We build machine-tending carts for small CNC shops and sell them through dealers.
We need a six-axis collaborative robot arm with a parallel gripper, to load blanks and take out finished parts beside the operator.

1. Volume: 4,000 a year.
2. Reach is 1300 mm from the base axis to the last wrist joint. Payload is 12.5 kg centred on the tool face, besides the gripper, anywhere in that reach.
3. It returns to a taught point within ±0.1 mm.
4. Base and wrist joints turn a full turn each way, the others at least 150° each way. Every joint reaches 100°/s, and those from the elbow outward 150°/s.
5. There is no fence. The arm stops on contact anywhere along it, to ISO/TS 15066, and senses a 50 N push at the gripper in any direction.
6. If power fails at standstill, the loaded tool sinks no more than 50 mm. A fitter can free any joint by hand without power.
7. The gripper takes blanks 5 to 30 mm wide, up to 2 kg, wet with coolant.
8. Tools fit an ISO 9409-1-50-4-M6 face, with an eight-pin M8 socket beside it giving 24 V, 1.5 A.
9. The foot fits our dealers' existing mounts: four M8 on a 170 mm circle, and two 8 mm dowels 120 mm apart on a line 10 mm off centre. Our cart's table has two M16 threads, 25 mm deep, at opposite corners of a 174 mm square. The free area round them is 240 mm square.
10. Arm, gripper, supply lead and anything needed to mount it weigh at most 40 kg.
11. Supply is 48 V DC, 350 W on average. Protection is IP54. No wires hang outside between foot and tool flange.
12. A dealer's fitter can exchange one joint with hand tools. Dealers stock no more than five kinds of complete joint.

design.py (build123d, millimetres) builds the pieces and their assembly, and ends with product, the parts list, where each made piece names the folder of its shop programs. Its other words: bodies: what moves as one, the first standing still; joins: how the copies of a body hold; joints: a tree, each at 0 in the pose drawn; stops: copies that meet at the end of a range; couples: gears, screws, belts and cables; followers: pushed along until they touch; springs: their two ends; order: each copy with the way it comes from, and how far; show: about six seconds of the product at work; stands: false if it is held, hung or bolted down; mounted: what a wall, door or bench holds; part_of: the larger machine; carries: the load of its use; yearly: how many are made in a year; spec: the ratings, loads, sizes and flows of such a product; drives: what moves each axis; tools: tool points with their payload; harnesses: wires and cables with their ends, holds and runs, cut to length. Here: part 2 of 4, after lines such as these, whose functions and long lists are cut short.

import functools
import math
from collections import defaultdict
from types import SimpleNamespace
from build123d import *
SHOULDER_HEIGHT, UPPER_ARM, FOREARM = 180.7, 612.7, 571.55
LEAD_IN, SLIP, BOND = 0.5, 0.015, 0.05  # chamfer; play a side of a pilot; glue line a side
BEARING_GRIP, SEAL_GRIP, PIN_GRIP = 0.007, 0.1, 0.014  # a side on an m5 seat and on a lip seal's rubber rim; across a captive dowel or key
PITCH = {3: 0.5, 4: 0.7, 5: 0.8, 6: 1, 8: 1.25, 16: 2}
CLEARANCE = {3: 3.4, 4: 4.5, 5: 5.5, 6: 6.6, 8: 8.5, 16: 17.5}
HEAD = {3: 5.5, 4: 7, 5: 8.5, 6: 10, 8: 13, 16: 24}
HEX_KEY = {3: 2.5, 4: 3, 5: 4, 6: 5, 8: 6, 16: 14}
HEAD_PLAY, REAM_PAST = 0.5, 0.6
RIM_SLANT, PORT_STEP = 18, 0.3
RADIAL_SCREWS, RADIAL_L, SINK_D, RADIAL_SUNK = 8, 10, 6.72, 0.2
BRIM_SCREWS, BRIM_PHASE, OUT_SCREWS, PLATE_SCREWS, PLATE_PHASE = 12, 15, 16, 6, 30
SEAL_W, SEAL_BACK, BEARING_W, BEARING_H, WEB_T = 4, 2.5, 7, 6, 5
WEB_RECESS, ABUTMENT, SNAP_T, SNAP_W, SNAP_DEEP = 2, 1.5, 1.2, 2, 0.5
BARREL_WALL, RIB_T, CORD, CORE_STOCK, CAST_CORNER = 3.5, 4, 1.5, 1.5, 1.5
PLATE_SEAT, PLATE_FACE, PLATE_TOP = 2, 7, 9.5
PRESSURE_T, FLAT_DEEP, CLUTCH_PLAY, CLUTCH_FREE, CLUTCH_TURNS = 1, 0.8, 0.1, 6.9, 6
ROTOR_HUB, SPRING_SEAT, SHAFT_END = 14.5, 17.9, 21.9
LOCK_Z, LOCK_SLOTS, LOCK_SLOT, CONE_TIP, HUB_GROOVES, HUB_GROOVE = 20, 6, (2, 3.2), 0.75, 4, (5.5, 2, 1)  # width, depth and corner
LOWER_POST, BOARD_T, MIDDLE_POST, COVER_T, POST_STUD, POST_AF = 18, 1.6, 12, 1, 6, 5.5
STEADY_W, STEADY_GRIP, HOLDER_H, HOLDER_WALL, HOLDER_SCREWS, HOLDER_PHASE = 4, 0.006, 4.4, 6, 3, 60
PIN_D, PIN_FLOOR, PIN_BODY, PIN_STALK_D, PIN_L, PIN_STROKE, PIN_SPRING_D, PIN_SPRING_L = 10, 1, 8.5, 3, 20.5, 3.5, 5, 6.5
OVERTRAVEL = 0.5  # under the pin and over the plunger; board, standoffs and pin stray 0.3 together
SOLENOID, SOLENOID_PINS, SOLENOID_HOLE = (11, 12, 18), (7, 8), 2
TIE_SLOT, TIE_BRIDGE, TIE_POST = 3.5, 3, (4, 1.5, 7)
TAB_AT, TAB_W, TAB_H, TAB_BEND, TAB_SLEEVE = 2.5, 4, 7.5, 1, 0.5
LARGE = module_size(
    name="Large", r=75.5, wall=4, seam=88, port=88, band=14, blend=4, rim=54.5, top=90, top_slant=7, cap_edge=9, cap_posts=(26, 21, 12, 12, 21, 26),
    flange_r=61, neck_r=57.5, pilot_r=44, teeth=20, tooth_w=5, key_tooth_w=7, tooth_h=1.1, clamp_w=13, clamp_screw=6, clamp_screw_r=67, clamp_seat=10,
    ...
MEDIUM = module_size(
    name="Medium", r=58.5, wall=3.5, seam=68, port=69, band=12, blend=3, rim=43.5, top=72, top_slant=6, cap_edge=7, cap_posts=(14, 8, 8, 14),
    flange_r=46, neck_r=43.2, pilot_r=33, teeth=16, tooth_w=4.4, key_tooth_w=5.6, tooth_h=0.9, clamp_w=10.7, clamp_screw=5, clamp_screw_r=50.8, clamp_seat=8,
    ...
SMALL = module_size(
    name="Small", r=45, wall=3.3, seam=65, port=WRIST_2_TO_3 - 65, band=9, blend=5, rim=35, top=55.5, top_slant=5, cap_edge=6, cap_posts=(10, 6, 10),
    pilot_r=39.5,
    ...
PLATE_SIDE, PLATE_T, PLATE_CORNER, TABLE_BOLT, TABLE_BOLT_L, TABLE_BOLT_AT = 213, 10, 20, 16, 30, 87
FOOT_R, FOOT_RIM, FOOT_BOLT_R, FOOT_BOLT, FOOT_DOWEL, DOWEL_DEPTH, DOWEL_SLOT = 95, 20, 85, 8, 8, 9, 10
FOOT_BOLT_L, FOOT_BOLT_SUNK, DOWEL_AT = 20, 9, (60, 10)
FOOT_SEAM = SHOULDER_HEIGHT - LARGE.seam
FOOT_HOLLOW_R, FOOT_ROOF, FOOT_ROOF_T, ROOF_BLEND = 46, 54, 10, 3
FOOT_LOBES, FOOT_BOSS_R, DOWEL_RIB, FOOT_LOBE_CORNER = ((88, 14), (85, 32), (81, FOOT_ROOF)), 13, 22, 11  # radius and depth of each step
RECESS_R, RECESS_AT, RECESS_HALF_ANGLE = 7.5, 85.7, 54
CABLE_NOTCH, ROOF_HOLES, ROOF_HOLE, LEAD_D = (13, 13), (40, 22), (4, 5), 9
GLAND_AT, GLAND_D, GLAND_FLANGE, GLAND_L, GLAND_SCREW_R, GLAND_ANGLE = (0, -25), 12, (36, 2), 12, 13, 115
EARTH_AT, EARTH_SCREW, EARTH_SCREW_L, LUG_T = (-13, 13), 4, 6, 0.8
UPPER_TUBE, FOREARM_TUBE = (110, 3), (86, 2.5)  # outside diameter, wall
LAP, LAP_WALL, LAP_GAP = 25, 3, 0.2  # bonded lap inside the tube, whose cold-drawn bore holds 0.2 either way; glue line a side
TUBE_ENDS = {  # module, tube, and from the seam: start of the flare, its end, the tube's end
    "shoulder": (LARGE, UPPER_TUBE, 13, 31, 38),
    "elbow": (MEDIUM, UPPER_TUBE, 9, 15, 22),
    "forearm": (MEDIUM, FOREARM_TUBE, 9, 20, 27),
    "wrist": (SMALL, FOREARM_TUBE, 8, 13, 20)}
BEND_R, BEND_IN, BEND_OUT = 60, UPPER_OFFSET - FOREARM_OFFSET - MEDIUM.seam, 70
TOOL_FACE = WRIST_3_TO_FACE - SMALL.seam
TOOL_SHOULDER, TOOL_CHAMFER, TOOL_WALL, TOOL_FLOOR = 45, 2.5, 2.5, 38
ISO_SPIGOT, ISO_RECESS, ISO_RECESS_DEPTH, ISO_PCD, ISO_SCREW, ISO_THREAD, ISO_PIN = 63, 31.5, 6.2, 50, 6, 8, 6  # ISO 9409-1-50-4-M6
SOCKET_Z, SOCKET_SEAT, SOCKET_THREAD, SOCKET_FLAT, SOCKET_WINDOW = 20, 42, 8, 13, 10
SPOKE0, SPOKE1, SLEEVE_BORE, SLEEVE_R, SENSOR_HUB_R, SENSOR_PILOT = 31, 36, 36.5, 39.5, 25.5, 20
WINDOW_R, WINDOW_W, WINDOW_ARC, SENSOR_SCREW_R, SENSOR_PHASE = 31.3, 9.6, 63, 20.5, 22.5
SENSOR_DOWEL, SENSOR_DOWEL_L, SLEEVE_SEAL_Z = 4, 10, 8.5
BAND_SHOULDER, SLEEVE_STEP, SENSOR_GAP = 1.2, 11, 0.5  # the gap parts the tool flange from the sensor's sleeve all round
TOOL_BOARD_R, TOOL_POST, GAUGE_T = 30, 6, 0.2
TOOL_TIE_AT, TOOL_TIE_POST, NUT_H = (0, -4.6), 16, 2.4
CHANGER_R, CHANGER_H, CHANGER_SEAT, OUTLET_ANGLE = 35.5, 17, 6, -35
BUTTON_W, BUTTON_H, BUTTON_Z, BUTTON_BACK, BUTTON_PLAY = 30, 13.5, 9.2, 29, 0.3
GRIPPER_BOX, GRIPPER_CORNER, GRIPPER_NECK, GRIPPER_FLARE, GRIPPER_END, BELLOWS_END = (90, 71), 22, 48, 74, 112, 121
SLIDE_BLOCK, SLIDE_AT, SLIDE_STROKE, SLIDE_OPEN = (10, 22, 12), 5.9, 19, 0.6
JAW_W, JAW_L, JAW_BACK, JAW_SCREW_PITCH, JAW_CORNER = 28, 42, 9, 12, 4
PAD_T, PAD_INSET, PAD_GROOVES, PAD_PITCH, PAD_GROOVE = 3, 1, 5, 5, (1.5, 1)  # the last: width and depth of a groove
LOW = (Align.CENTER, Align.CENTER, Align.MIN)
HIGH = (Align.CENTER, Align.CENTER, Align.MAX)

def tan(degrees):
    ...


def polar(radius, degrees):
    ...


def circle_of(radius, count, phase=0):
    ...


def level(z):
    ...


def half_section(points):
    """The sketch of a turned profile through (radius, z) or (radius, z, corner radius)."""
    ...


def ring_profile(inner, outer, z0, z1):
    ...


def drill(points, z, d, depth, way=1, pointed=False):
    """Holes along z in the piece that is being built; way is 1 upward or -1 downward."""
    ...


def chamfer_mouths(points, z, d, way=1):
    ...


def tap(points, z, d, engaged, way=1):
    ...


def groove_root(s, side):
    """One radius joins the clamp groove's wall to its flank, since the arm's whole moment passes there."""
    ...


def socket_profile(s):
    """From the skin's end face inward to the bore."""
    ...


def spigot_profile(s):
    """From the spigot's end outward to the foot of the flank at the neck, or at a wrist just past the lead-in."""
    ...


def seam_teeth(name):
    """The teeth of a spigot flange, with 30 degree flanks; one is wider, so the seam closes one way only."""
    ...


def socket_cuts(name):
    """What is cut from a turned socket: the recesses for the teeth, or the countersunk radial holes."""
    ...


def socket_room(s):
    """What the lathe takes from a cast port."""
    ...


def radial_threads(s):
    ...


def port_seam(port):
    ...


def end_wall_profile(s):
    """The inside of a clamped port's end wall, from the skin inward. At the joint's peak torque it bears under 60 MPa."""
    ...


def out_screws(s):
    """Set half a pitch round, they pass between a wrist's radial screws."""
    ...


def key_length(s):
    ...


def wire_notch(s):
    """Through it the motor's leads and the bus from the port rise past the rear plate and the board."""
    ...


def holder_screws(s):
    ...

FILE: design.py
def cover_plate_outline(s, tab_end):
    disc = max(s.ring[1] / 2, s.holder_r)
    with BuildSketch() as sketch:
        Circle(disc)
        with PolarLocations((s.post_r + disc - 5) / 2, len(s.post_angles), s.post_angles[0]):
            SlotCenterToCenter(s.post_r - disc + 5, 7)
        fillet([v for v in sketch.vertices() if abs(math.hypot(v.X, v.Y) - disc) < 0.01 and abs(v.Y) > 0.01], 2)
        with PolarLocations(s.post_r, len(s.post_angles), s.post_angles[0]):
            Circle(CLEARANCE[3] / 2, mode=Mode.SUBTRACT)
        Circle(s.tie_hole / 2, mode=Mode.SUBTRACT)
        with Locations((tab_end, 0)):
            Rectangle(s.tie_hole, TAB_W, align=(Align.MAX, Align.CENTER))
        with Locations(*holder_screws(s)):
            Circle(CLEARANCE[3] / 2, mode=Mode.SUBTRACT)
    return sketch.sketch


def make_cover_plate(s):
    """Keeps the wires off the encoder; they are tied to the tab that stands in its middle hole."""
    root = -TAB_AT - COVER_T - TAB_BEND
    with BuildPart() as part:
        extrude(cover_plate_outline(s, root), COVER_T)
        extrude(half_section([(root - 1, 0), (-TAB_AT, 0, TAB_BEND + COVER_T), (-TAB_AT, TAB_H), (-TAB_AT - COVER_T, TAB_H), (-TAB_AT - COVER_T, COVER_T, TAB_BEND),
                              (root - 1, COVER_T)]), TAB_W / 2, both=True)
    return part.part


def drive_board_outline(s):
    with BuildSketch() as sketch:
        Circle(s.disc_r)
        add(wire_notch(s), mode=Mode.SUBTRACT)
    return sketch.sketch


def board_tie(s):
    """The hole for the tie that holds the port's wires to the notch's edge."""
    return s.tie_x, s.notch / 2 + TIE_BRIDGE + TIE_SLOT / 2


def brake_place(s):
    return Rot(0, 0, s.pin_angle) * Pos(s.pin_r, 0, 0)


def make_drive_board(s):
    with BuildPart() as part:
        extrude(drive_board_outline(s), BOARD_T)
        with BuildSketch():
            Circle(s.tube_d / 2 + 1)
            with PolarLocations(s.post_r, len(s.post_angles), s.post_angles[0]):
                Circle(1.6)
            with Locations(board_tie(s)):
                Circle(TIE_SLOT / 2)
            with Locations(brake_place(s)):
                Circle(SOLENOID_HOLE / 2)
                with GridLocations(*SOLENOID_PINS, 2, 2):
                    Circle(0.5)
        extrude(amount=BOARD_T, mode=Mode.SUBTRACT)
    return part.part


# ================================================================ plate, foot, tubes and bend
def foot_bolts():
    return circle_of(FOOT_BOLT_R, 4, 45)


def foot_dowels():
    return [(side * DOWEL_AT[0], DOWEL_AT[1]) for side in (1, -1)]


def gland_screws():
    return [(GLAND_AT[0] + x, GLAND_AT[1] + y) for x, y in circle_of(GLAND_SCREW_R, 2, GLAND_ANGLE)]


def table_bolts():
    return [(TABLE_BOLT_AT, TABLE_BOLT_AT), (-TABLE_BOLT_AT, -TABLE_BOLT_AT)]


def make_arm_plate():
    with BuildPart() as part:
        with BuildSketch():
            RectangleRounded(PLATE_SIDE, PLATE_SIDE, PLATE_CORNER)
        extrude(amount=PLATE_T)
        chamfer(part.edges().group_by(Axis.Z)[-1], LEAD_IN)
        drill(foot_bolts(), 0, FOOT_BOLT, PLATE_T)
        drill(foot_dowels(), 0, FOOT_DOWEL, PLATE_T)
        drill(table_bolts(), 0, CLEARANCE[TABLE_BOLT], PLATE_T)
    return part.part


def foot_profile():
    seam = [(r, z + FOOT_SEAM, *corner) for r, z, *corner in socket_profile(LARGE)]
    roof = FOOT_ROOF + FOOT_ROOF_T
    return [(FOOT_HOLLOW_R, 0), (FOOT_R - LEAD_IN, 0), (FOOT_R, LEAD_IN), (FOOT_R, FOOT_RIM - 1), (LARGE.r, seam[0][1]), *seam,
            (LARGE.pilot_r, roof), (0, roof), (0, FOOT_ROOF), (FOOT_HOLLOW_R, FOOT_ROOF)]


def foot_lobes(radius, inset=0):
    """One step of the hollow, scalloped round the bolts' bosses and the dowels' ribs."""
    with BuildSketch() as sketch:
        Circle(radius - inset)
        with Locations(*foot_bolts()):
            Circle(FOOT_BOSS_R + inset, mode=Mode.SUBTRACT)
        for x, y in foot_dowels():
            SlotCenterPoint((2 * x, y), (x, y), DOWEL_RIB + 2 * inset, mode=Mode.SUBTRACT)
        fillet([v for v in sketch.vertices() if abs(math.hypot(v.X, v.Y) + inset - radius) < 0.01], FOOT_LOBE_CORNER - inset)
    return sketch.sketch


def foot_vault():
    """The deepest step, blended into the roof."""
    with BuildPart() as vault:
        extrude(foot_lobes(FOOT_LOBES[-1][0]), FOOT_ROOF)
        fillet(vault.edges().group_by(Axis.Z)[-1], ROOF_BLEND)
    return vault.part


def bolt_recess():
    """A vee with a round root, opening along x."""
    apex = RECESS_AT - RECESS_R / math.sin(math.radians(RECESS_HALF_ANGLE))
    with BuildSketch() as sketch:
        Polygon((apex, 0), (apex + 30, -30 * tan(RECESS_HALF_ANGLE)), (apex + 30, 30 * tan(RECESS_HALF_ANGLE)), align=None)
        fillet(sketch.vertices().sort_by(Axis.X)[0], RECESS_R)
    return sketch.sketch


def roof_holes():
    return [(x * ROOF_HOLES[0] / 2, y * ROOF_HOLES[1] / 2) for x, y in ((1, 1), (-1, 1), (-1, -1), (1, -1))]


def make_foot():
    with BuildPart() as part:
        revolve(half_section(foot_profile()), Axis.Z)
        add(Pos(0, 0, FOOT_SEAM) * socket_cuts(LARGE.name), mode=Mode.SUBTRACT)
        for radius, depth in FOOT_LOBES[:-1]:
            extrude(foot_lobes(radius), depth, mode=Mode.SUBTRACT)
        add(foot_vault(), mode=Mode.SUBTRACT)
        for angle in range(45, 360, 90):
            extrude(Pos(0, 0, FOOT_RIM) * Rot(0, 0, angle) * bolt_recess(), FOOT_SEAM, mode=Mode.SUBTRACT)
        drill(foot_bolts(), 0, CLEARANCE[FOOT_BOLT], FOOT_RIM)
        drill(foot_bolts(), FOOT_RIM, HEAD[FOOT_BOLT] + HEAD_PLAY, FOOT_BOLT_SUNK, -1)
        with BuildSketch():
            with Locations(foot_dowels()[0]):
                Circle(FOOT_DOWEL / 2 + SLIP)
            with Locations(foot_dowels()[1]):
                SlotOverall(DOWEL_SLOT, FOOT_DOWEL + 2 * SLIP)
        extrude(amount=DOWEL_DEPTH, mode=Mode.SUBTRACT)
        chamfer_mouths(foot_bolts(), 0, CLEARANCE[FOOT_BOLT])
        chamfer([e for e in part.edges().group_by(Axis.Z)[0] if min(math.dist(tuple(e @ 0.5)[:2], p) for p in foot_dowels()) < 0.6 * DOWEL_SLOT], LEAD_IN)
        with Locations((0, FOOT_R - 5, 0)):
            Box(CABLE_NOTCH[0], 20, CABLE_NOTCH[1], align=LOW, mode=Mode.SUBTRACT)
        drill([GLAND_AT], FOOT_ROOF, GLAND_D, FOOT_ROOF_T)
        tap(gland_screws(), FOOT_ROOF, 3, 4)
        drill(roof_holes(), FOOT_ROOF, *ROOF_HOLE, pointed=True)
        tap([EARTH_AT], FOOT_ROOF + FOOT_ROOF_T, EARTH_SCREW, EARTH_SCREW_L - LUG_T, -1)
    return part.part


def tube_end_profile(which):
    s, (d, wall), flare0, flare1, joint = TUBE_ENDS[which]
    outside, r, lap = spigot_profile(s), s.r - PORT_STEP, d / 2 - wall - LAP_GAP
    start, end, bore = outside[0][1], joint + LAP, d / 2 - wall - LAP_WALL
    mouth = s.pilot_r - (3 if s.clamped else 10)
    wide = min(bore, s.neck_r - 4.5) if s.clamped else mouth
    inside = [(bore, s.band / 2 + 3 + (bore - wide) / 2), (wide, s.band / 2 + 3)] if wide < bore else []
    inside += [(wide, 5), (mouth, 3)] if s.clamped else []
    outside = [*outside[:-1], groove_root(s, 1)] if s.clamped else [*outside, (outside[-1][0], s.band / 2)]
    return [(mouth, start, 1), *outside, (r, s.band / 2), (r, flare0, 4), (d / 2, flare1, 8), (d / 2, joint),
            (lap, joint), (lap, end - 1), (lap - LEAD_IN, end), (bore, end), *inside]


def make_tube_end(which):
    """The flared end of an arm tube: a piece of its own, since the whole tube is too long for the lathe."""
    s = TUBE_ENDS[which][0]
    with BuildPart() as part:
        revolve(half_section(tube_end_profile(which)), Axis.Z)
        if s.clamped:
            add(seam_teeth(s.name))
        else:
            add(radial_threads(s), mode=Mode.SUBTRACT)
    return part.part


UPPER_TUBE_L = UPPER_ARM - LARGE.port - MEDIUM.port - TUBE_ENDS["shoulder"][-1] - TUBE_ENDS["elbow"][-1]
FOREARM_TUBE_L = FOREARM - BEND_OUT - SMALL.port - TUBE_ENDS["forearm"][-1] - TUBE_ENDS["wrist"][-1]


def make_upper_tube():
    return make_ring(UPPER_TUBE[0] - 2 * UPPER_TUBE[1], UPPER_TUBE[0], UPPER_TUBE_L)


def make_forearm_tube():
    return make_ring(FOREARM_TUBE[0] - 2 * FOREARM_TUBE[1], FOREARM_TUBE[0], FOREARM_TUBE_L)


BEND_SEAMS = (Location(Plane((0, 0, -BEND_IN), (1, 0, 0), (0, 0, -1))), port_seam(BEND_OUT))


def bend_body(radius, past):
    """A quarter torus with two short straights that end so far past the seams."""
    with BuildPart() as body:
        with BuildSketch(level(-BEND_R)):
            Circle(radius)
        revolve(axis=Axis((BEND_R, 0, -BEND_R), (0, 1, 0)), revolution_arc=90)
        for seam, reach in zip(BEND_SEAMS, (BEND_IN, BEND_OUT)):
            with BuildSketch(Plane(seam).offset(BEND_R - reach)):
                Circle(radius)
            extrude(amount=reach - BEND_R + past)
    return body.part


def bend_room():
    s, ((r, wall, blend), *inward) = MEDIUM, end_wall_profile(MEDIUM)
    run_out = wall - blend - 1
    end_wall = Solid.revolve(half_section([(0, 1), (s.r + 1, 1), (s.r + 1, run_out), (r + 1.5, run_out), (r - 0.5, wall, blend), *inward]), 360, Axis.Z)
    with BuildPart() as room:
        add(bend_body(r, 0))
        for seam in BEND_SEAMS:
            add(seam * end_wall, mode=Mode.SUBTRACT)
    return room.part


def make_elbow_bend():
    with BuildPart() as part:
        add(bend_body(MEDIUM.r - PORT_STEP, 1))
        add(bend_room(), mode=Mode.SUBTRACT)
        for seam in BEND_SEAMS:
            add(seam * socket_room(MEDIUM), mode=Mode.SUBTRACT)
            add(seam * socket_cuts(MEDIUM.name), mode=Mode.SUBTRACT)
    return part.part


# ================================================================ tool flange
def sleeve_groove():
    """Root radius and walls of the groove for the O-ring that shuts the gap round the sensor."""
    return SMALL.r - TOOL_WALL - 0.8 * CORD, SLEEVE_SEAL_Z - 1, SLEEVE_SEAL_Z + 1


def sensor_dowels():
    """They carry the last joint's torque into the tool flange."""
    return circle_of(SENSOR_SCREW_R, 2)


def sensor_body_profile():
    """Its shoulder presses the band on the slide ring and keeps it off the tool flange."""
    collar = [(r, -z) for r, z in socket_profile(SMALL)[:-1]]
    pilot, land, (root, g0, g1), back = SENSOR_PILOT / 2 - SLIP, SMALL.r - TOOL_WALL - SENSOR_GAP, sleeve_groove(), SMALL.band / 2
    return [(SLEEVE_BORE, back), *collar[::-1], (SMALL.r, back), (SMALL.r, back + BAND_SHOULDER), (land, back + BAND_SHOULDER),
            (land, g0), (root, g0), (root, g1), (land, g1), (land, SLEEVE_STEP), (SLEEVE_R, SLEEVE_STEP),
            (SLEEVE_R, SPOKE1 - LEAD_IN), (SLEEVE_R - LEAD_IN, SPOKE1), (SENSOR_HUB_R, SPOKE1), (SENSOR_HUB_R, TOOL_FLOOR),
            (pilot, TOOL_FLOOR), (pilot, TOOL_FLOOR + 1.5), (pilot - LEAD_IN, TOOL_FLOOR + 2), (6, TOOL_FLOOR + 2), (6, SPOKE0), (SLEEVE_BORE, SPOKE0)]


def tool_posts():
    return circle_of(SENSOR_SCREW_R, 4, SENSOR_PHASE + 45)


def socket_place(radius):
    return Location(Plane((0, -radius, SOCKET_Z), (1, 0, 0), (0, -1, 0)))


def make_sensor_body():
    """All tool loads pass from its hub to its sleeve through four gauged spokes."""
    with BuildPart() as part:
        revolve(half_section(sensor_body_profile()), Axis.Z)
        with BuildSketch(level(SPOKE0)):
            for middle in range(45, 360, 90):
                SlotArc(Edge.make_circle(WINDOW_R, start_angle=middle - WINDOW_ARC / 2, end_angle=middle + WINDOW_ARC / 2), WINDOW_W)
        extrude(amount=SPOKE1 - SPOKE0, mode=Mode.SUBTRACT)
        add(socket_cuts(SMALL.name), mode=Mode.SUBTRACT)
        drill(circle_of(SENSOR_SCREW_R, 4, SENSOR_PHASE), SPOKE0, CLEARANCE[4], TOOL_FLOOR - SPOKE0)
        drill(sensor_dowels(), SPOKE0, SENSOR_DOWEL + 2 * SLIP, TOOL_FLOOR - SPOKE0)
        drill(tool_posts(), SPOKE0, 3, TOOL_FLOOR - SPOKE0)
        with Locations(socket_place(SLEEVE_R)):
            Cylinder(SOCKET_WINDOW / 2, 12, mode=Mode.SUBTRACT)
    return part.part


def tool_flange_profile():
    r, start, spigot, recess, floor = SMALL.r, SMALL.band / 2 + BAND_SHOULDER + SENSOR_GAP, ISO_SPIGOT / 2 - SLIP, ISO_RECESS / 2, TOOL_FACE - ISO_RECESS_DEPTH
    pilot, bore, step = SENSOR_PILOT / 2, SLEEVE_R + SENSOR_GAP, SLEEVE_STEP + SENSOR_GAP
    return [(r - TOOL_WALL, start + LEAD_IN), (r - TOOL_WALL + LEAD_IN, start), (r, start), (r, TOOL_SHOULDER - TOOL_CHAMFER), (r - TOOL_CHAMFER, TOOL_SHOULDER),
            (spigot, TOOL_SHOULDER), (spigot, TOOL_FACE - LEAD_IN), (spigot - LEAD_IN, TOOL_FACE), (recess + LEAD_IN, TOOL_FACE), (recess, TOOL_FACE - LEAD_IN),
            (recess, floor), (0, floor), (0, TOOL_FLOOR + 2.5), (pilot, TOOL_FLOOR + 2.5), (pilot, TOOL_FLOOR), (bore, TOOL_FLOOR, 1), (bore, step), (r - TOOL_WALL, step)]


ISO_PIN_AT = polar(ISO_PCD / 2, -90)


def make_tool_flange():
    with BuildPart() as part:
        revolve(half_section(tool_flange_profile()), Axis.Z)
        tap(circle_of(ISO_PCD / 2, 4, 45), TOOL_FACE, ISO_SCREW, ISO_THREAD - 2, -1)
        drill([ISO_PIN_AT], TOOL_FACE, ISO_PIN - 0.2, ISO_RECESS_DEPTH + REAM_PAST, -1, pointed=True)
        drill([ISO_PIN_AT], TOOL_FACE, ISO_PIN, ISO_RECESS_DEPTH, -1)
        chamfer_mouths([*circle_of(ISO_PCD / 2, 4, 45), ISO_PIN_AT], TOOL_FACE, ISO_PIN, -1)
        tap(circle_of(SENSOR_SCREW_R, 4, SENSOR_PHASE), TOOL_FLOOR, 4, 7)
        drill(sensor_dowels(), TOOL_FLOOR, SENSOR_DOWEL - 0.2, SENSOR_DOWEL_L / 2 + REAM_PAST, pointed=True)
        drill(sensor_dowels(), TOOL_FLOOR, SENSOR_DOWEL, SENSOR_DOWEL_L / 2)
        with Locations(socket_place(SOCKET_SEAT)):
            Cylinder(SOCKET_THREAD / 2, 8, mode=Mode.SUBTRACT)
            Box(SMALL.r, SOCKET_FLAT, SMALL.r, align=LOW, mode=Mode.SUBTRACT)
    return part.part


def make_tool_board():
    with BuildPart() as part:
        with BuildSketch():
            Circle(TOOL_BOARD_R)
            with Locations(TOOL_TIE_AT, *[(x, -y) for x, y in tool_posts()]):
                Circle(1.6, mode=Mode.SUBTRACT)
        extrude(amount=BOARD_T)
    return part.part


def jaw_screws():
    return [(side * JAW_SCREW_PITCH / 2, SLIDE_BLOCK[2] / 2) for side in (-1, 1)]


def make_jaw():
    """Its back lies on the outer face of a slide (x = 0), and its step hooks over the slide's end. Its inner face stands back by the pad's thickness."""
    with BuildPart() as part:
        with BuildSketch(Plane.YZ.offset(PAD_T - SLIDE_BLOCK[0])):
            with Locations((0, 1 + JAW_L / 2)):
                RectangleRounded(JAW_W, JAW_L, JAW_CORNER)
        extrude(amount=SLIDE_BLOCK[0] - PAD_T + JAW_BACK)
        Box(SLIDE_BLOCK[0], JAW_W, SLIDE_BLOCK[2], align=(Align.MAX, Align.CENTER, Align.MIN), mode=Mode.SUBTRACT)
        with Locations(Plane.YZ.offset(JAW_BACK)):
            with Locations(*jaw_screws()):
                CounterBoreHole(CLEARANCE[3] / 2, (HEAD[3] + HEAD_PLAY) / 2, 3, JAW_BACK)
    return part.part


def make_jaw_pad():
    """Drawn in its jaw's frame and bonded to the jaw's inner face; coolant leaves through its grooves."""
    end = JAW_L + 1
    width, length, middle = JAW_W - 2 * PAD_INSET, end - SLIDE_BLOCK[2] - 2 * PAD_INSET, (end + SLIDE_BLOCK[2]) / 2
    with BuildPart() as part:
        with BuildSketch(Plane.YZ.offset(-SLIDE_BLOCK[0])):
            with Locations((0, middle)):
                RectangleRounded(width, length, JAW_CORNER - PAD_INSET)
        extrude(amount=PAD_T)
        with BuildSketch(Plane.YZ.offset(-SLIDE_BLOCK[0])):
            with Locations((0, middle)):
                with GridLocations(1, PAD_PITCH, 1, PAD_GROOVES):
                    Rectangle(JAW_W, PAD_GROOVE[0])
        extrude(amount=PAD_GROOVE[1], mode=Mode.SUBTRACT)
    return part.part


# ================================================================ bought parts
def make_ring(bore, outside, height):
    with BuildPart() as part:
        with BuildSketch():
            Circle(outside / 2)
            Circle(bore / 2, mode=Mode.SUBTRACT)
        extrude(amount=height)
    return part.part


def make_disc(outside, height):
    with BuildPart() as part:
        Cylinder(outside / 2, height, align=LOW)
    return part.part


def make_turned(points):
    with BuildPart() as part:
        revolve(half_section(points), Axis.Z)
    return part.part


def make_screw(d, length, head, key, depth, cone=False):
    """head: the profile from the shank to the top face."""
    top, tip = head[-1][1], (d - CONE_TIP) / 2 if cone else min(0.12 * d, 0.6)
    with BuildPart() as part:
        revolve(half_section([(0, -length), (d / 2 - tip, -length), (d / 2, tip - length), *head, (0, top)]), Axis.Z)
        with BuildSketch(level(top)):
            RegularPolygon(key / 2, 6, major_radius=False)
        extrude(amount=-depth, mode=Mode.SUBTRACT)
    return part.part


def make_standard_screw(standard, d, length):
    r = HEAD[d] / 2
    return make_screw(d, length, *{
        "ISO4762": ([(d / 2, 0), (r, 0), (r, 0.9 * d), (r - 0.09 * d, d)], HEX_KEY[d], 0.55 * d),
        "ISO7380": ([(d / 2, 0), (0.95 * d, 0), (0.95 * d, 0.12 * d), (0.72 * d, 0.4 * d), (0.42 * d, 0.55 * d)], 2, 1),
        "ISO10642": ([(d / 2, (d - SINK_D) / 2), (SINK_D / 2, 0)], 2, 1.3),
        "ISO4026": ([(d / 2, 0)], 1.5, 1.5)}[standard])


def post_thread(length):
    return min(length - 0.5, 7)


def make_standoff(length):
    with BuildPart() as part:
        with BuildSketch():
            RegularPolygon(POST_AF / 2, 6, major_radius=False, rotation=30)
        extrude(amount=length)
        Cylinder(1.5, POST_STUD, align=HIGH)
        drill([(0, 0)], length, 3, post_thread(length), -1)
    return part.part


def make_nut():
    with BuildPart() as part:
        with BuildSketch():
            RegularPolygon(POST_AF / 2, 6, major_radius=False)
            Circle(1.5, mode=Mode.SUBTRACT)
        extrude(amount=NUT_H)
    return part.part


def make_dowel(d, length):
    r, c = (d + PIN_GRIP) / 2, d / 10
    return make_turned([(0, 0), (r - c, 0), (r, c), (r, length - c), (r - c, length), (0, length)])


def make_bearing_ring(seat, track, w=BEARING_W):
    """seat: the diameter that fits; track: the one at the balls, which are drawn as a ridge of the inner ring."""
    a, b, ball = seat / 2, track / 2, w / 7
    c = math.copysign(0.3, b - a)
    return make_turned([(a, 0.3), (a + c, 0), (b, 0), (b, w / 2 - ball), (b + ball, w / 2), (b, w / 2 + ball), (b, w), (a + c, w), (a, w - 0.3)])


WAVE_STRIP, WAVES, WAVE_PRESS = 0.4, 3, 0.1


def make_wave_spring(bore, outside, fitted, strip=WAVE_STRIP, waves=WAVES):
    """Drawn a little higher than the room that it presses in."""
    rise, angles = (fitted + 2 * WAVE_PRESS - strip) / 2, [90 * k / waves for k in range(4 * waves)]
    edge = lambda d: Edge.make_spline([(*polar(d / 2, a), rise * (1 + math.cos(math.radians(waves * a))) - WAVE_PRESS) for a in angles], periodic=True)
    with BuildPart() as part:
        add(Solid.extrude(Face.make_surface_from_curves(edge(bore), edge(outside)), (0, 0, strip)))
    return part.part


def make_clutch_spring(bore, outside, fitted, strip, waves):
    """Waved turns that bear crest to crest, drawn a little higher than the room that they press in; closed rings, each second one a shade narrower."""
    pitch = (fitted + 2 * WAVE_PRESS - strip / 2) / CLUTCH_TURNS
    turns = [make_wave_spring(bore + inset, outside - inset, pitch + strip / 2 - 2 * WAVE_PRESS, strip, waves) for inset in (0, 0.04)]
    with BuildPart() as part:
        for k in range(CLUTCH_TURNS):
            add(Pos(0, 0, k * pitch) * Rot(0, 0, k * 180 / waves) * turns[k % 2])
    return part.part


def make_lip_seal(shaft, outside):
    """Its lip, drawn 0.15 into the shaft, faces +z and the grease."""
    a, b = shaft / 2, outside / 2 + SEAL_GRIP
    return make_turned([(a + 0.5, 0), (b - 0.3, 0), (b, 0.3), (b, SEAL_W), (b - 1, SEAL_W), (b - 1, 1.2), (a + 1.3, 1.2), (a + 1, 3.4), (a + 0.3, 3.4), (a - 0.15, 2.6)])


def make_o_ring(bore):
    with BuildPart() as part:
        Torus((bore + CORD) / 2, CORD / 2)
    return part.part


def make_circlip(shaft, groove, thickness):
    with BuildPart() as part:
        with BuildSketch():
            with Locations((-0.4, 0)):
                Circle(shaft / 2 + 1.8)
            with Locations((shaft / 2 + 1.2, 0)):
                RectangleRounded(4.4, 9, 1.5)
                with GridLocations(1, 5.4, 1, 2):
                    Circle(0.8, mode=Mode.SUBTRACT)
                Rectangle(8, 1.6, mode=Mode.SUBTRACT)
            Circle(groove / 2, mode=Mode.SUBTRACT)
        extrude(amount=thickness)
    return part.part


def make_snap_ring(groove):
    with BuildPart() as part:
        revolve(half_section(ring_profile(groove, groove + SNAP_W, 0, SNAP_T)), Axis.Z, 350)
    return part.part


def make_key(s):
    with BuildPart() as part:
        with BuildSketch():
            SlotOverall(key_length(s), s.key + PIN_GRIP)
        extrude(amount=s.key)
    return part.part


BRIM_T, FLEX_WALL, STATOR_SLOTS = 2.5, 0.6, 18


def roller_track(s, play):
    """The vee in which the crossed rollers run, from below."""
    middle, half = s.brim - (s.race_w + BRIM_T) / 2, s.race_w / 7
    return [(s.race_r - play, middle - half), (s.race_r - half - play, middle), (s.race_r - play, middle + half)]


def make_flexspline(s):
    """A hat: toothed sleeve, diaphragm and brim, with a groove for its O-ring."""
    groove, sleeve, low = (s.brim_ring + CORD) / 2, s.pitch_r - FLEX_WALL, s.brim - BRIM_T
    with BuildPart() as part:
        revolve(half_section([(sleeve, s.wave - 1), (s.pitch_r, s.wave - 1), (s.pitch_r, low), (s.gear_r - SLIP, low), (s.gear_r - SLIP, s.brim - LEAD_IN),
                              (s.gear_r - LEAD_IN, s.brim), (groove + 1, s.brim), (groove + 1, s.brim - 0.8 * CORD), (groove - 1, s.brim - 0.8 * CORD), (groove - 1, s.brim),
                              (groove - 2.2, s.brim), (groove - 2.2, low + FLEX_WALL), (sleeve, low + FLEX_WALL)]), Axis.Z)
        drill(circle_of(s.brim_screw_r, BRIM_SCREWS, BRIM_PHASE), low, CLEARANCE[s.gear_screw], BRIM_T)
    return part.part


def make_outer_race(s):
    z0, z1 = s.brim - s.race_w, s.brim - BRIM_T
    with BuildPart() as part:
        revolve(half_section([(s.race_r, z0), (s.gear_r - SLIP, z0), (s.gear_r - SLIP, z1), (s.race_r, z1), *roller_track(s, 0)[::-1]]), Axis.Z)
        drill(circle_of(s.brim_screw_r, BRIM_SCREWS, BRIM_PHASE), z0, CLEARANCE[s.gear_screw], s.race_w)
    return part.part


def make_inner_race(s):
    z0, z1, play = s.brim - s.race_w, s.brim - BRIM_T - 1, 0.03
    return make_turned([(s.gear_bore, z0), (s.race_r - play, z0), *roller_track(s, play), (s.race_r - play, z1), (s.gear_bore, z1)])


def spline_thread(s):
    return 2 * s.gear_screw + 0.5

def make_circular_spline(s):
    top, teeth = s.brim - s.race_w, s.pitch_r + 0.1
    with BuildPart() as part:
        revolve(half_section([(s.gear_bore, s.spline + 0.8), (s.gear_bore + 0.4, s.spline), (s.spline_r, s.spline), (s.spline_r, top), (teeth, top),
                              (teeth, s.wave - 1), (s.gear_bore, s.wave - 1)]), Axis.Z)
        drill(out_screws(s), s.spline, s.gear_screw, spline_thread(s))
    return part.part


def make_wave_generator(s):
    """The oval cam with its thin ball bearing, drawn round."""
    bore, r, z0, z1 = s.nose_d / 2, s.pitch_r - FLEX_WALL - 0.1, s.wave, s.wave + s.wave_w
    cam = s.wave + 0.75 * s.wave_w
    with BuildPart() as part:
        revolve(half_section([(bore, z0), (r, z0), (r, cam), (bore + 6, cam), (bore + 6, z1), (bore + LEAD_IN, z1), (bore, z1 - LEAD_IN)]), Axis.Z)
        with Locations((0, 0, z0)):
            Box(bore + s.key - s.key_deep + 0.2, s.key + 0.04, s.wave_w, align=(Align.MIN, Align.CENTER, Align.MIN), mode=Mode.SUBTRACT)
    return part.part


def make_stator(s):
    """A laminated stack whose coils stand out at both ends."""
    inner, outer = s.gap_r + 1, s.stator_r - 1.8
    with BuildPart() as part:
        revolve(half_section(ring_profile(s.gap_r, s.stator_r - BOND / 2, 0, s.stack)), Axis.Z)
        with BuildSketch(level(-s.turns)):
            with PolarLocations((inner + outer) / 2, STATOR_SLOTS):
                Rectangle(outer - inner, 1.8 * math.pi * inner / STATOR_SLOTS)
        extrude(amount=s.stack + 2 * s.turns)
    return part.part


def make_magnet_rotor(s):
    return make_ring(s.rotor_d, 2 * s.gap_r - 1, s.stack)


PLUNGER_D, PLUNGER_L, PLUNGER_ROD, SOLENOID_FLOOR = 5, 11, 1.5, 1.5


def make_solenoid():
    with BuildPart() as part:
        Box(*SOLENOID, align=LOW)
        with GridLocations(*SOLENOID_PINS, 2, 2):
            Cylinder(0.4, 3, align=HIGH)
        drill([(0, 0)], 0, PLUNGER_ROD + 0.1, SOLENOID[2])
        drill([(0, 0)], SOLENOID_FLOOR, PLUNGER_D + 0.1, PLUNGER_L + PIN_STROKE + OVERTRAVEL)
    return part.part


def make_plunger():
    """Pulled down while powered; its upper end is the button that frees the brake by hand."""
    rod, tip, top = PLUNGER_ROD / 2, PIN_FLOOR + PIN_L - PLATE_FACE - LOWER_POST - BOARD_T, SOLENOID_FLOOR + PLUNGER_L
    return make_turned([(0, tip), (rod, tip), (rod, SOLENOID_FLOOR), (PLUNGER_D / 2, SOLENOID_FLOOR), (PLUNGER_D / 2, top), (rod, top), (rod, SOLENOID[2] + 1), (0, SOLENOID[2] + 1)])


def make_tie_holder():
    """Its split peg snaps into the board; its post stands at the notch's edge."""
    peg, reach = TIE_SLOT / 2 - 0.05, TIE_SLOT / 2 + TIE_BRIDGE + 0.1
    with BuildPart() as part:
        revolve(half_section([(0, 0), (peg, 0), (peg, -BOARD_T), (peg + 0.45, -BOARD_T), (1, -BOARD_T - 2.5), (0, -BOARD_T - 2.5)]), Axis.Z)
        Box(1.2, 2 * TIE_SLOT, 5, align=HIGH, mode=Mode.SUBTRACT)
        Cylinder(3, 1.2, align=LOW)
        Box(TIE_POST[0], reach, 1.2, align=(Align.CENTER, Align.MAX, Align.MIN))
        with Locations((0, -reach, -BOARD_T)):
            Box(*TIE_POST[:2], TIE_POST[2] + BOARD_T, align=(Align.CENTER, Align.MAX, Align.MIN))
    return part.part


def make_tab_sleeve():
    """Shrunk over the cover plate's tab, it keeps the stamped edges off the wires."""
    with BuildPart() as part:
        with Locations((-TAB_AT - COVER_T / 2, 0, COVER_T + TAB_BEND)):
            Box(COVER_T + 2 * TAB_SLEEVE, TAB_W + 2 * TAB_SLEEVE, TAB_H - COVER_T - TAB_BEND + TAB_SLEEVE, align=LOW)
            fillet(part.edges().sort_by(Axis.Z)[4:], TAB_SLEEVE)
            Box(COVER_T, TAB_W, TAB_H - COVER_T - TAB_BEND, align=LOW, mode=Mode.SUBTRACT)
    return part.part


MOUNT_SIDE, MOUNT_H, MOUNT_AT = 13, 5, 32


def make_tie_mount(bore):
    """Its foam back lies in a bore of this radius, on the side of +x; the tie passes under its bridge."""
    with BuildPart() as part:
        with Locations((bore, 0, 0)):
            Box(MOUNT_H / 2, MOUNT_SIDE, MOUNT_SIDE, align=(Align.MAX, Align.CENTER, Align.CENTER))
            Box(MOUNT_H, 4, 8, align=(Align.MAX, Align.CENTER, Align.CENTER))
        with Locations((bore - MOUNT_H / 2, 0, 0)):
            Box(1.4, MOUNT_SIDE, TIE_SLOT, align=(Align.MAX, Align.CENTER, Align.CENTER), mode=Mode.SUBTRACT)
        Cylinder(bore, MOUNT_SIDE, rotation=(0, 0, 180), mode=Mode.INTERSECT)
    return part.part


def make_flat_tie_mount():
    """The wires lie along x on its bridge."""
    with BuildPart() as part:
        Box(MOUNT_SIDE, MOUNT_SIDE, MOUNT_H / 2, align=LOW)
        Box(8, 4, MOUNT_H, align=LOW)
        with Locations((0, 0, MOUNT_H / 2)):
            Box(TIE_SLOT, MOUNT_SIDE, 1.4, align=LOW, mode=Mode.SUBTRACT)
    return part.part


GROMMET_L, GROMMET_LIP, GROMMET_Z = 7.5, 1.5, 7


def make_grommet():
    """It fills the notch in the foot's rim, whose outside is at y = 0, and has a lip on each side."""
    width, height = CABLE_NOTCH
    with BuildPart() as part:
        Box(width, GROMMET_L, height, align=(Align.CENTER, Align.MAX, Align.MIN))
        with Locations((0, GROMMET_LIP / 2, 0), (0, -GROMMET_L - GROMMET_LIP / 2, 0)):
            Box(width + 2 * GROMMET_LIP, GROMMET_LIP, height, align=LOW)
        with Locations(Pos(0, 0, GROMMET_Z) * Rot(90, 0, 0)):
            Hole(LEAD_D / 2)
    return part.part


def make_gland():
    """Its flange seals against the roof at z = 0, and its nut hangs below."""
    bore, spigot, (flange, thick) = LEAD_D / 2, GLAND_D / 2 - 0.1, GLAND_FLANGE
    with BuildPart() as part:
        revolve(half_section([(bore, FOOT_ROOF_T), (spigot, FOOT_ROOF_T), (spigot, 0), (flange / 2, 0), (flange / 2, -thick), (7, -thick), (7, -GLAND_L, 1), (bore, -GLAND_L)]), Axis.Z)
        with BuildSketch(level(-2 * thick)):
            RegularPolygon(8, 6, major_radius=False)
            Circle(bore, mode=Mode.SUBTRACT)
        extrude(amount=-GLAND_L / 2)
        drill(circle_of(GLAND_SCREW_R, 2, GLAND_ANGLE), 0, CLEARANCE[3], thick, -1)
    return part.part


CONNECTOR_R, CONNECTOR_L, CONNECTOR_FLUTES, CONNECTOR_AF = 14, 76, 8, 23
FERRITE_D, FERRITE_L, FERRITE_AT = 19, 28, 35


def make_base_connector():
    """The lead enters at z = 0. The body has spanner flats, the coupling nut flutes."""
    r = CONNECTOR_R
    with BuildPart() as part:
        revolve(half_section([(0, 0), (9, 0), (12, 3), (12, 14), (11, 14), (11, 16), (12.5, 16), (12.5, 50), (r, 52), (r, CONNECTOR_L), (11.5, CONNECTOR_L),
                              (11.5, CONNECTOR_L - 12), (0, CONNECTOR_L - 12)]), Axis.Z)
        with Locations(level(CONNECTOR_L - 12)):
            with PolarLocations(5.5, 6):
                Cylinder(1, 9, align=LOW)
            with PolarLocations(r + 1.8, CONNECTOR_FLUTES, 180 / CONNECTOR_FLUTES):
                Cylinder(2.5, 16, mode=Mode.SUBTRACT)
        with Locations(level(44)):
            with PolarLocations(CONNECTOR_AF / 2 + 1, 6):
                Box(2, r, 8, mode=Mode.SUBTRACT)
    return part.part


def make_ferrite():
    """Two hinged shells; the windows are those of the catches that hold the cores."""
    r = FERRITE_D / 2
    with BuildPart() as part:
        revolve(half_section([(LEAD_D / 2, 0), (r, 0, 1), (r, FERRITE_L, 1), (LEAD_D / 2, FERRITE_L)]), Axis.Z)
        with PolarLocations(r, 2):
            Box(1.2, 0.5, FERRITE_L, align=LOW, mode=Mode.SUBTRACT)
        with Locations(level(FERRITE_L / 4), level(3 * FERRITE_L / 4)):
            with PolarLocations(r, 4, 45):
                Box(2, 3, 2, mode=Mode.SUBTRACT)
    return part.part


def make_gauge_foil():
    """Four pads along the spokes, joined by a narrow ring."""
    with BuildPart() as part:
        with BuildSketch():
            Circle(WINDOW_R - WINDOW_W / 2 - 0.2)
            with PolarLocations(WINDOW_R - 1, 4):
                Rectangle(WINDOW_W + 1, 4)
            Circle(SENSOR_SCREW_R + 4, mode=Mode.SUBTRACT)
        extrude(amount=GAUGE_T)
    return part.part


SOCKET_IN, SOCKET_OUT, PLUG_H, PLUG_ARM = 6, 7, 20, 14


def make_tool_socket():
    with BuildPart() as part:
        revolve(half_section([(0, -SOCKET_IN), (4, -SOCKET_IN), (4, 0), (5.5, 0), (5.5, 1.5), (4, 1.5), (4, SOCKET_OUT), (0, SOCKET_OUT)]), Axis.Z)
        drill([(0, 0), *circle_of(2, 7)], SOCKET_OUT, 0.7, 4, -1)
    return part.part


def make_tool_plug():
    """Angled; its lead leaves along x."""
    with BuildPart() as part:
        revolve(half_section([(4, 2), (5, 2), (5, 9), (4.5, 9), (4.5, PLUG_H, 2), (0, PLUG_H), (0, SOCKET_OUT), (4, SOCKET_OUT)]), Axis.Z)
        with Locations(Pos(0, 0, PLUG_H - 5.5) * Rot(0, 90, 0)):
            Cylinder(3.2, PLUG_ARM, align=LOW)
    return part.part


COUPLING_R, COUPLING_L, LATCH, OUTLET_Z, OUTLET_L = 15, 8, 0.5, 13, 3


def make_changer():
    """Its back has the spigot and pin hole of ISO 9409-1-50-4-M6; its sprung latch takes the gripper's coupling."""
    spigot, floor = ISO_RECESS / 2 - SLIP, CHANGER_H - COUPLING_L - 0.5
    with BuildPart() as part:
        revolve(half_section([(0, -3), (spigot - LEAD_IN, -3), (spigot, LEAD_IN - 3), (spigot, 0), (CHANGER_R, 0, 2), (CHANGER_R, CHANGER_H), (COUPLING_R + 0.05, CHANGER_H),
                              (COUPLING_R + 0.05, CHANGER_H - 4), (COUPLING_R + 1, CHANGER_H - 4), (COUPLING_R + 1, floor), (0, floor)]), Axis.Z)
        with Locations(Rot(0, 0, OUTLET_ANGLE) * Pos(CHANGER_R - 1, 0, OUTLET_Z) * Rot(0, 90, 0)):
            Cylinder(3, OUTLET_L + 1, align=LOW)
        drill(circle_of(ISO_PCD / 2, 4, 45), 0, CLEARANCE[ISO_SCREW], CHANGER_H)
        drill(circle_of(ISO_PCD / 2, 4, 45), CHANGER_SEAT, HEAD[ISO_SCREW] + HEAD_PLAY, CHANGER_H)
        drill([ISO_PIN_AT], 0, ISO_PIN + 2 * SLIP, CHANGER_H)
        extrude(button_outline(BUTTON_PLAY), -CHANGER_R, mode=Mode.SUBTRACT)
    return part.part


def button_outline(play=0):
    with BuildSketch(Plane.XZ.offset(-BUTTON_BACK)) as sketch:
        with Locations((0, BUTTON_Z)):
            RectangleRounded(BUTTON_W + 2 * play, BUTTON_H + 2 * play, 2 + play)
    return sketch.sketch


def make_changer_button():
    """It frees the latch, and lies flush in the changer's side."""
    with BuildPart() as part:
        extrude(button_outline(), -CHANGER_R)
        Cylinder(CHANGER_R, CHANGER_H, align=LOW, mode=Mode.INTERSECT)
    return part.part


STRAP_Z, STRAP_W, STRAP_T = 5.5, 4, 1.2


def make_lead_strap():
    """A cable tie round the changer, with its head and tail."""
    with BuildPart() as part:
        with BuildSketch():
            Circle(CHANGER_R + STRAP_T)
            with Locations((CHANGER_R + 2, 0)):
                Rectangle(5, 6)
                Rectangle(20, STRAP_T, align=(Align.MIN, Align.CENTER))
            Circle(CHANGER_R, mode=Mode.SUBTRACT)
        extrude(amount=STRAP_W)
    return part.part


SLIDE_FOOT, RACK, PINION_R = (10, 34, 6), (32, 6, 6), 6  # the slide's guided part and its rack inside the gripper
RACK_Z = GRIPPER_END - 3 - SLIDE_FOOT[2] - RACK[2]


def slide_way(width, z0, z1):
    """Cuts the room in which each slide travels."""
    with Locations(*[(side * (SLIDE_AT - SLIDE_OPEN + SLIDE_STROKE / 2), 0, z0) for side in (-1, 1)]):
        Box(SLIDE_BLOCK[0] + SLIDE_STROKE, width + 0.1, z1 - z0, align=LOW, mode=Mode.SUBTRACT)


def make_gripper_body():
    corner = math.hypot(GRIPPER_BOX[0] / 2 - GRIPPER_CORNER, GRIPPER_BOX[1] / 2 - GRIPPER_CORNER) + GRIPPER_CORNER + 1
    neck, nose, guide = CHANGER_R - 0.2, CHANGER_H - COUPLING_L, GRIPPER_END - 3
    with BuildPart() as part:
        revolve(half_section([(0, nose), (COUPLING_R - 1, nose), (COUPLING_R + LATCH, CHANGER_H - 5), (COUPLING_R + LATCH, CHANGER_H - 4), (COUPLING_R, CHANGER_H - 4), (COUPLING_R, CHANGER_H),
                              (neck, CHANGER_H), (neck, GRIPPER_NECK, 30), (corner, GRIPPER_FLARE, 12), (corner, GRIPPER_END), (0, GRIPPER_END)]), Axis.Z)
        with BuildSketch():
            RectangleRounded(*GRIPPER_BOX, GRIPPER_CORNER)
        extrude(amount=GRIPPER_END, mode=Mode.INTERSECT)
        with Locations((*ISO_PIN_AT, CHANGER_H)):
            Cylinder(ISO_PIN / 2, 5, align=HIGH)
        slide_way(SLIDE_FOOT[1], guide - SLIDE_FOOT[2] - 0.05, guide + 0.05)
        slide_way(SLIDE_BLOCK[1], guide, GRIPPER_END)
        with Locations((0, 0, RACK_Z - 0.3)):
            Box(2 * RACK[0], 2 * (PINION_R + RACK[1]) + 0.6, RACK[2] + 0.3, align=LOW, mode=Mode.SUBTRACT)
        drill([(0, 0)], RACK_Z, PINION_R + 0.06, 10, -1)
    return part.part


def make_gripper_skirt():
    with BuildPart() as part:
        with BuildSketch(level(GRIPPER_END)):
            RectangleRounded(*GRIPPER_BOX, GRIPPER_CORNER)
        extrude(amount=BELLOWS_END - GRIPPER_END)
        fillet(part.edges().group_by(Axis.Z)[-1], 3)
        slide_way(SLIDE_BLOCK[1] + 0.5, GRIPPER_END, BELLOWS_END)
    return part.part


def make_gripper_slide():
    """x = 0 is its outer face, z = 0 the skirt's end."""
    guide, inward = GRIPPER_END - 3 - BELLOWS_END, (Align.MAX, Align.CENTER, Align.MIN)
    with BuildPart() as part:
        with Locations((0, 0, guide - SLIDE_FOOT[2])):
            Box(*SLIDE_FOOT, align=inward)
            Box(*SLIDE_BLOCK[:2], SLIDE_FOOT[2] - guide + SLIDE_BLOCK[2], align=inward)
        with Locations((0, PINION_R + RACK[1] / 2, RACK_Z - BELLOWS_END)):
            Box(*RACK, align=inward)
        with Locations((-SLIDE_FOOT[0], 0, guide - SLIDE_FOOT[2] - 1.5)):
            Box(RACK[0], SLIDE_FOOT[1], 1.5, align=inward, mode=Mode.SUBTRACT)
        with Locations(Plane.YZ):
            with Locations(*jaw_screws()):
                Hole(1.5, 8)
    return part.part


def make_gripper_pinion():
    """On the motor's shaft, between the two racks; its teeth are left off."""
    return make_turned([(0, -10), (PINION_R / 2, -10), (PINION_R / 2, 0), (PINION_R - 0.1, 0), (PINION_R - 0.1, RACK[2] - 0.3), (0, RACK[2] - 0.3)])


# ================================================================ the list of pieces
GREY, BLUE, BRIGHT, STEEL, BLACK = "#8f8c88 paint", "#b0d2ea plastic", "aluminium", "steel", "black rubber"
ALUMINIUM, STRONG = "aluminium 6061-T6", "aluminium 7075-T6"
CASTING = "aluminium A356"  # solution treated, quenched and aged to T6 before it is machined
PIECES, MAKERS = {}, {}


def made(name, material, finish, maker, *sizes):
    PIECES[name] = {"folder": name.lower().replace(" ", "_"), "material": material, "finish": finish}
    MAKERS[name] = functools.partial(maker, *sizes)
    return name


def bought(name, sold_as, maker, *sizes, **facts):
    PIECES[name] = {"bought": sold_as, **facts}
    MAKERS[name] = functools.partial(maker, *sizes)
    return name


def thread(male, d, start, end, pitch=None):
    return {"male": male, "d": d, "pitch": pitch or PITCH[d], "from": list(start), "to": list(end)}


def screw(d, length, standard="ISO4762"):
    """Every screw goes in with threadlocker (a nylon patch, in the plastic caps); those of the gears are class 12.9."""
    kind = {"ISO4762": "Screw", "ISO7380": "Button screw", "ISO10642": "Countersunk screw", "ISO4026": "Set screw"}[standard]
    return bought(f"{kind} M{d}x{length}", f"{standard} M{d}x{length}", make_standard_screw, standard, d, length, finish="zinc steel")


def lock_screw(length):
    return bought(f"Cone point screw M3x{length}", f"set screw with cone point, ISO 4027 M3 x {length}", make_screw, 3, length, [(1.5, 0)], 1.5, 1.5, True,
                  material="alloy steel 42CrMo4", finish="zinc steel", threads=[thread(True, 3, (0, 0, 0), (0, 0, 1 - length))])


def standoff(length):
    return bought(f"Standoff {length}", f"hexagon standoff M3 x {length}, male-female", make_standoff, length, material="stainless steel 304", finish="stainless steel",
                  threads=[thread(True, 3, (0, 0, 0), (0, 0, -POST_STUD)), thread(False, 3, (0, 0, length), (0, 0, length - post_thread(length)))])


def bearing(bore):
    """C3 clearance leaves room for what the m5 seat and the warm rotor take."""
    number, outside = 6800 + bore // 5, bore + 2 * BEARING_H
    sold_as = f"deep groove ball bearing {number} 2RS C3, {bore} x {outside} x {BEARING_W}"
    facts = {"material": "bearing steel 100Cr6", "finish": STEEL, "grams": round(0.42 * bore)}
    return (bought(f"Bearing {number} inner ring", sold_as, make_bearing_ring, bore, bore + 3.8, **facts),
            bought(f"Bearing {number} outer ring", sold_as, make_bearing_ring, outside, bore + 3.86, **facts))


def thin_bearing(number, bore, outside):
    sold_as, track = f"thin deep groove ball bearing {number} ZZ, {bore} x {outside} x {STEADY_W}", bore + 2
    facts = {"material": "bearing steel 100Cr6", "finish": STEEL}
    return (bought(f"Bearing {number} inner ring", sold_as, make_bearing_ring, bore, track, STEADY_W, **facts),
            bought(f"Bearing {number} outer ring", sold_as, make_bearing_ring, outside, track + 0.06, STEADY_W, **facts))


def lip_seal(shaft, outside):
    return bought(f"Lip seal {shaft}x{outside}", f"radial shaft seal {shaft} x {outside} x {SEAL_W} NBR", make_lip_seal, shaft, outside, material="rubber NBR", finish=BLACK, grams=3)


def o_ring(bore):
    return bought(f"O ring {bore}", f"ORING {bore}x{CORD}", make_o_ring, bore, material="rubber NBR")


def circlip(s, shaft):
    return bought(f"Circlip {shaft}", f"circlip DIN 471 {shaft} x {s.clip_t}", make_circlip, shaft, shaft - 2 * s.clip_deep, s.clip_t,
                  material="spring steel", finish="blackened steel", flexible=True)


def wave_spring(bore, outside, height):
    return bought(f"Wave spring {outside:.0f}x{height}", f"wave spring washer {bore} x {outside}, {2 * height} high when free", make_wave_spring, bore, outside, height,
                  material="spring steel", finish="blackened steel", flexible=True)


def clutch_spring(s):
    """Squeezed 3.2, so that the stack's 0.3 of tolerance changes its force by a tenth.

    On linings of friction 0.35 the wheels slip at 4.6, 2.2 and 0.8 N m, which is 467, 218 and 81 N m at the joint: 1.4 times its peak."""
    (bore, outside), fitted = s.clutch_spring, round(s.rear + SPRING_SEAT - s.pressure - PRESSURE_T, 1)
    sold_as = (f"crest-to-crest wave spring {bore} x {outside}, {CLUTCH_TURNS} turns of {s.clutch_waves} waves in {s.clutch_strip} strip, "
               f"{s.clutch_n} N at {fitted}, {CLUTCH_FREE} high when free")
    return bought(f"Clutch spring {outside}", sold_as, make_clutch_spring, bore, outside, fitted, s.clutch_strip, s.clutch_waves,
                  material="spring steel", finish="blackened steel", flexible=True)


# ================================================================ placing, joining and order
LINKS = ["fixed", "shoulder link", "upper arm", "forearm", "wrist 1 link", "wrist 2 link", "tool"]
PLACES, BODIES = defaultdict(list), defaultdict(list, {link: [] for link in LINKS})
JOINS, JOINTS, STOPS, COUPLES, FOLLOWERS, SPRINGS, DRIVES, ORDER = [], [], [], [], [], [], [], []
UP, DOWN, OUT = (0, 0, 1), (0, 0, -1), (1, 0, 0)


def point(frame, x=0, y=0, z=0):
    return [round(v, 3) for v in (frame * Pos(x, y, z)).position]


def direction(frame, way):
    return [round(v, 6) for v in (frame * Pos(*way)).position - frame.position]


def place(piece, where, body):
    PLACES[piece].append(where)
    BODIES[body].append(f"{piece}-{len(PLACES[piece])}")
    return BODIES[body][-1]


def put(steps, names, frame, way, travel):
    steps.append({"put": list(names), "from": direction(frame, way), "travel": travel} if steps else {"put": list(names)})


def fit(steps, piece, where, body, way=UP, travel=60, join=None):
    """Places one copy and puts it in from way, which is given in the copy's own frame. join: (other copy, how)."""
    name = place(piece, where, body)
    put(steps, [name], where, way, travel)
    if join:
        JOINS.append([name, *join])
    return name


def fit_all(steps, piece, places, body, travel=60):
    """Parallel screws, pins or standoffs, in one step."""
    names = [place(piece, where, body) for where in places]
    put(steps, names, places[0], UP, travel)
    return names


def fit_group(steps, name, group, frame, way, travel):
    steps.append({"group": name, "steps": group})
    put(steps, ["@" + name], frame, way, travel)


def stretch_on(steps, piece, where, body):
    steps.append({"put": [place(piece, where, body)], "in_place": "opened"})  # an endless rubber ring is stretched into its place


def stretch_o_ring(steps, groove, frame, body):
    root, wall0, wall1 = groove
    stretch_on(steps, o_ring(math.floor(2 * root)), frame * Pos(0, 0, (wall0 + wall1) / 2), body)


FLIP = Rot(180, 0, 0)
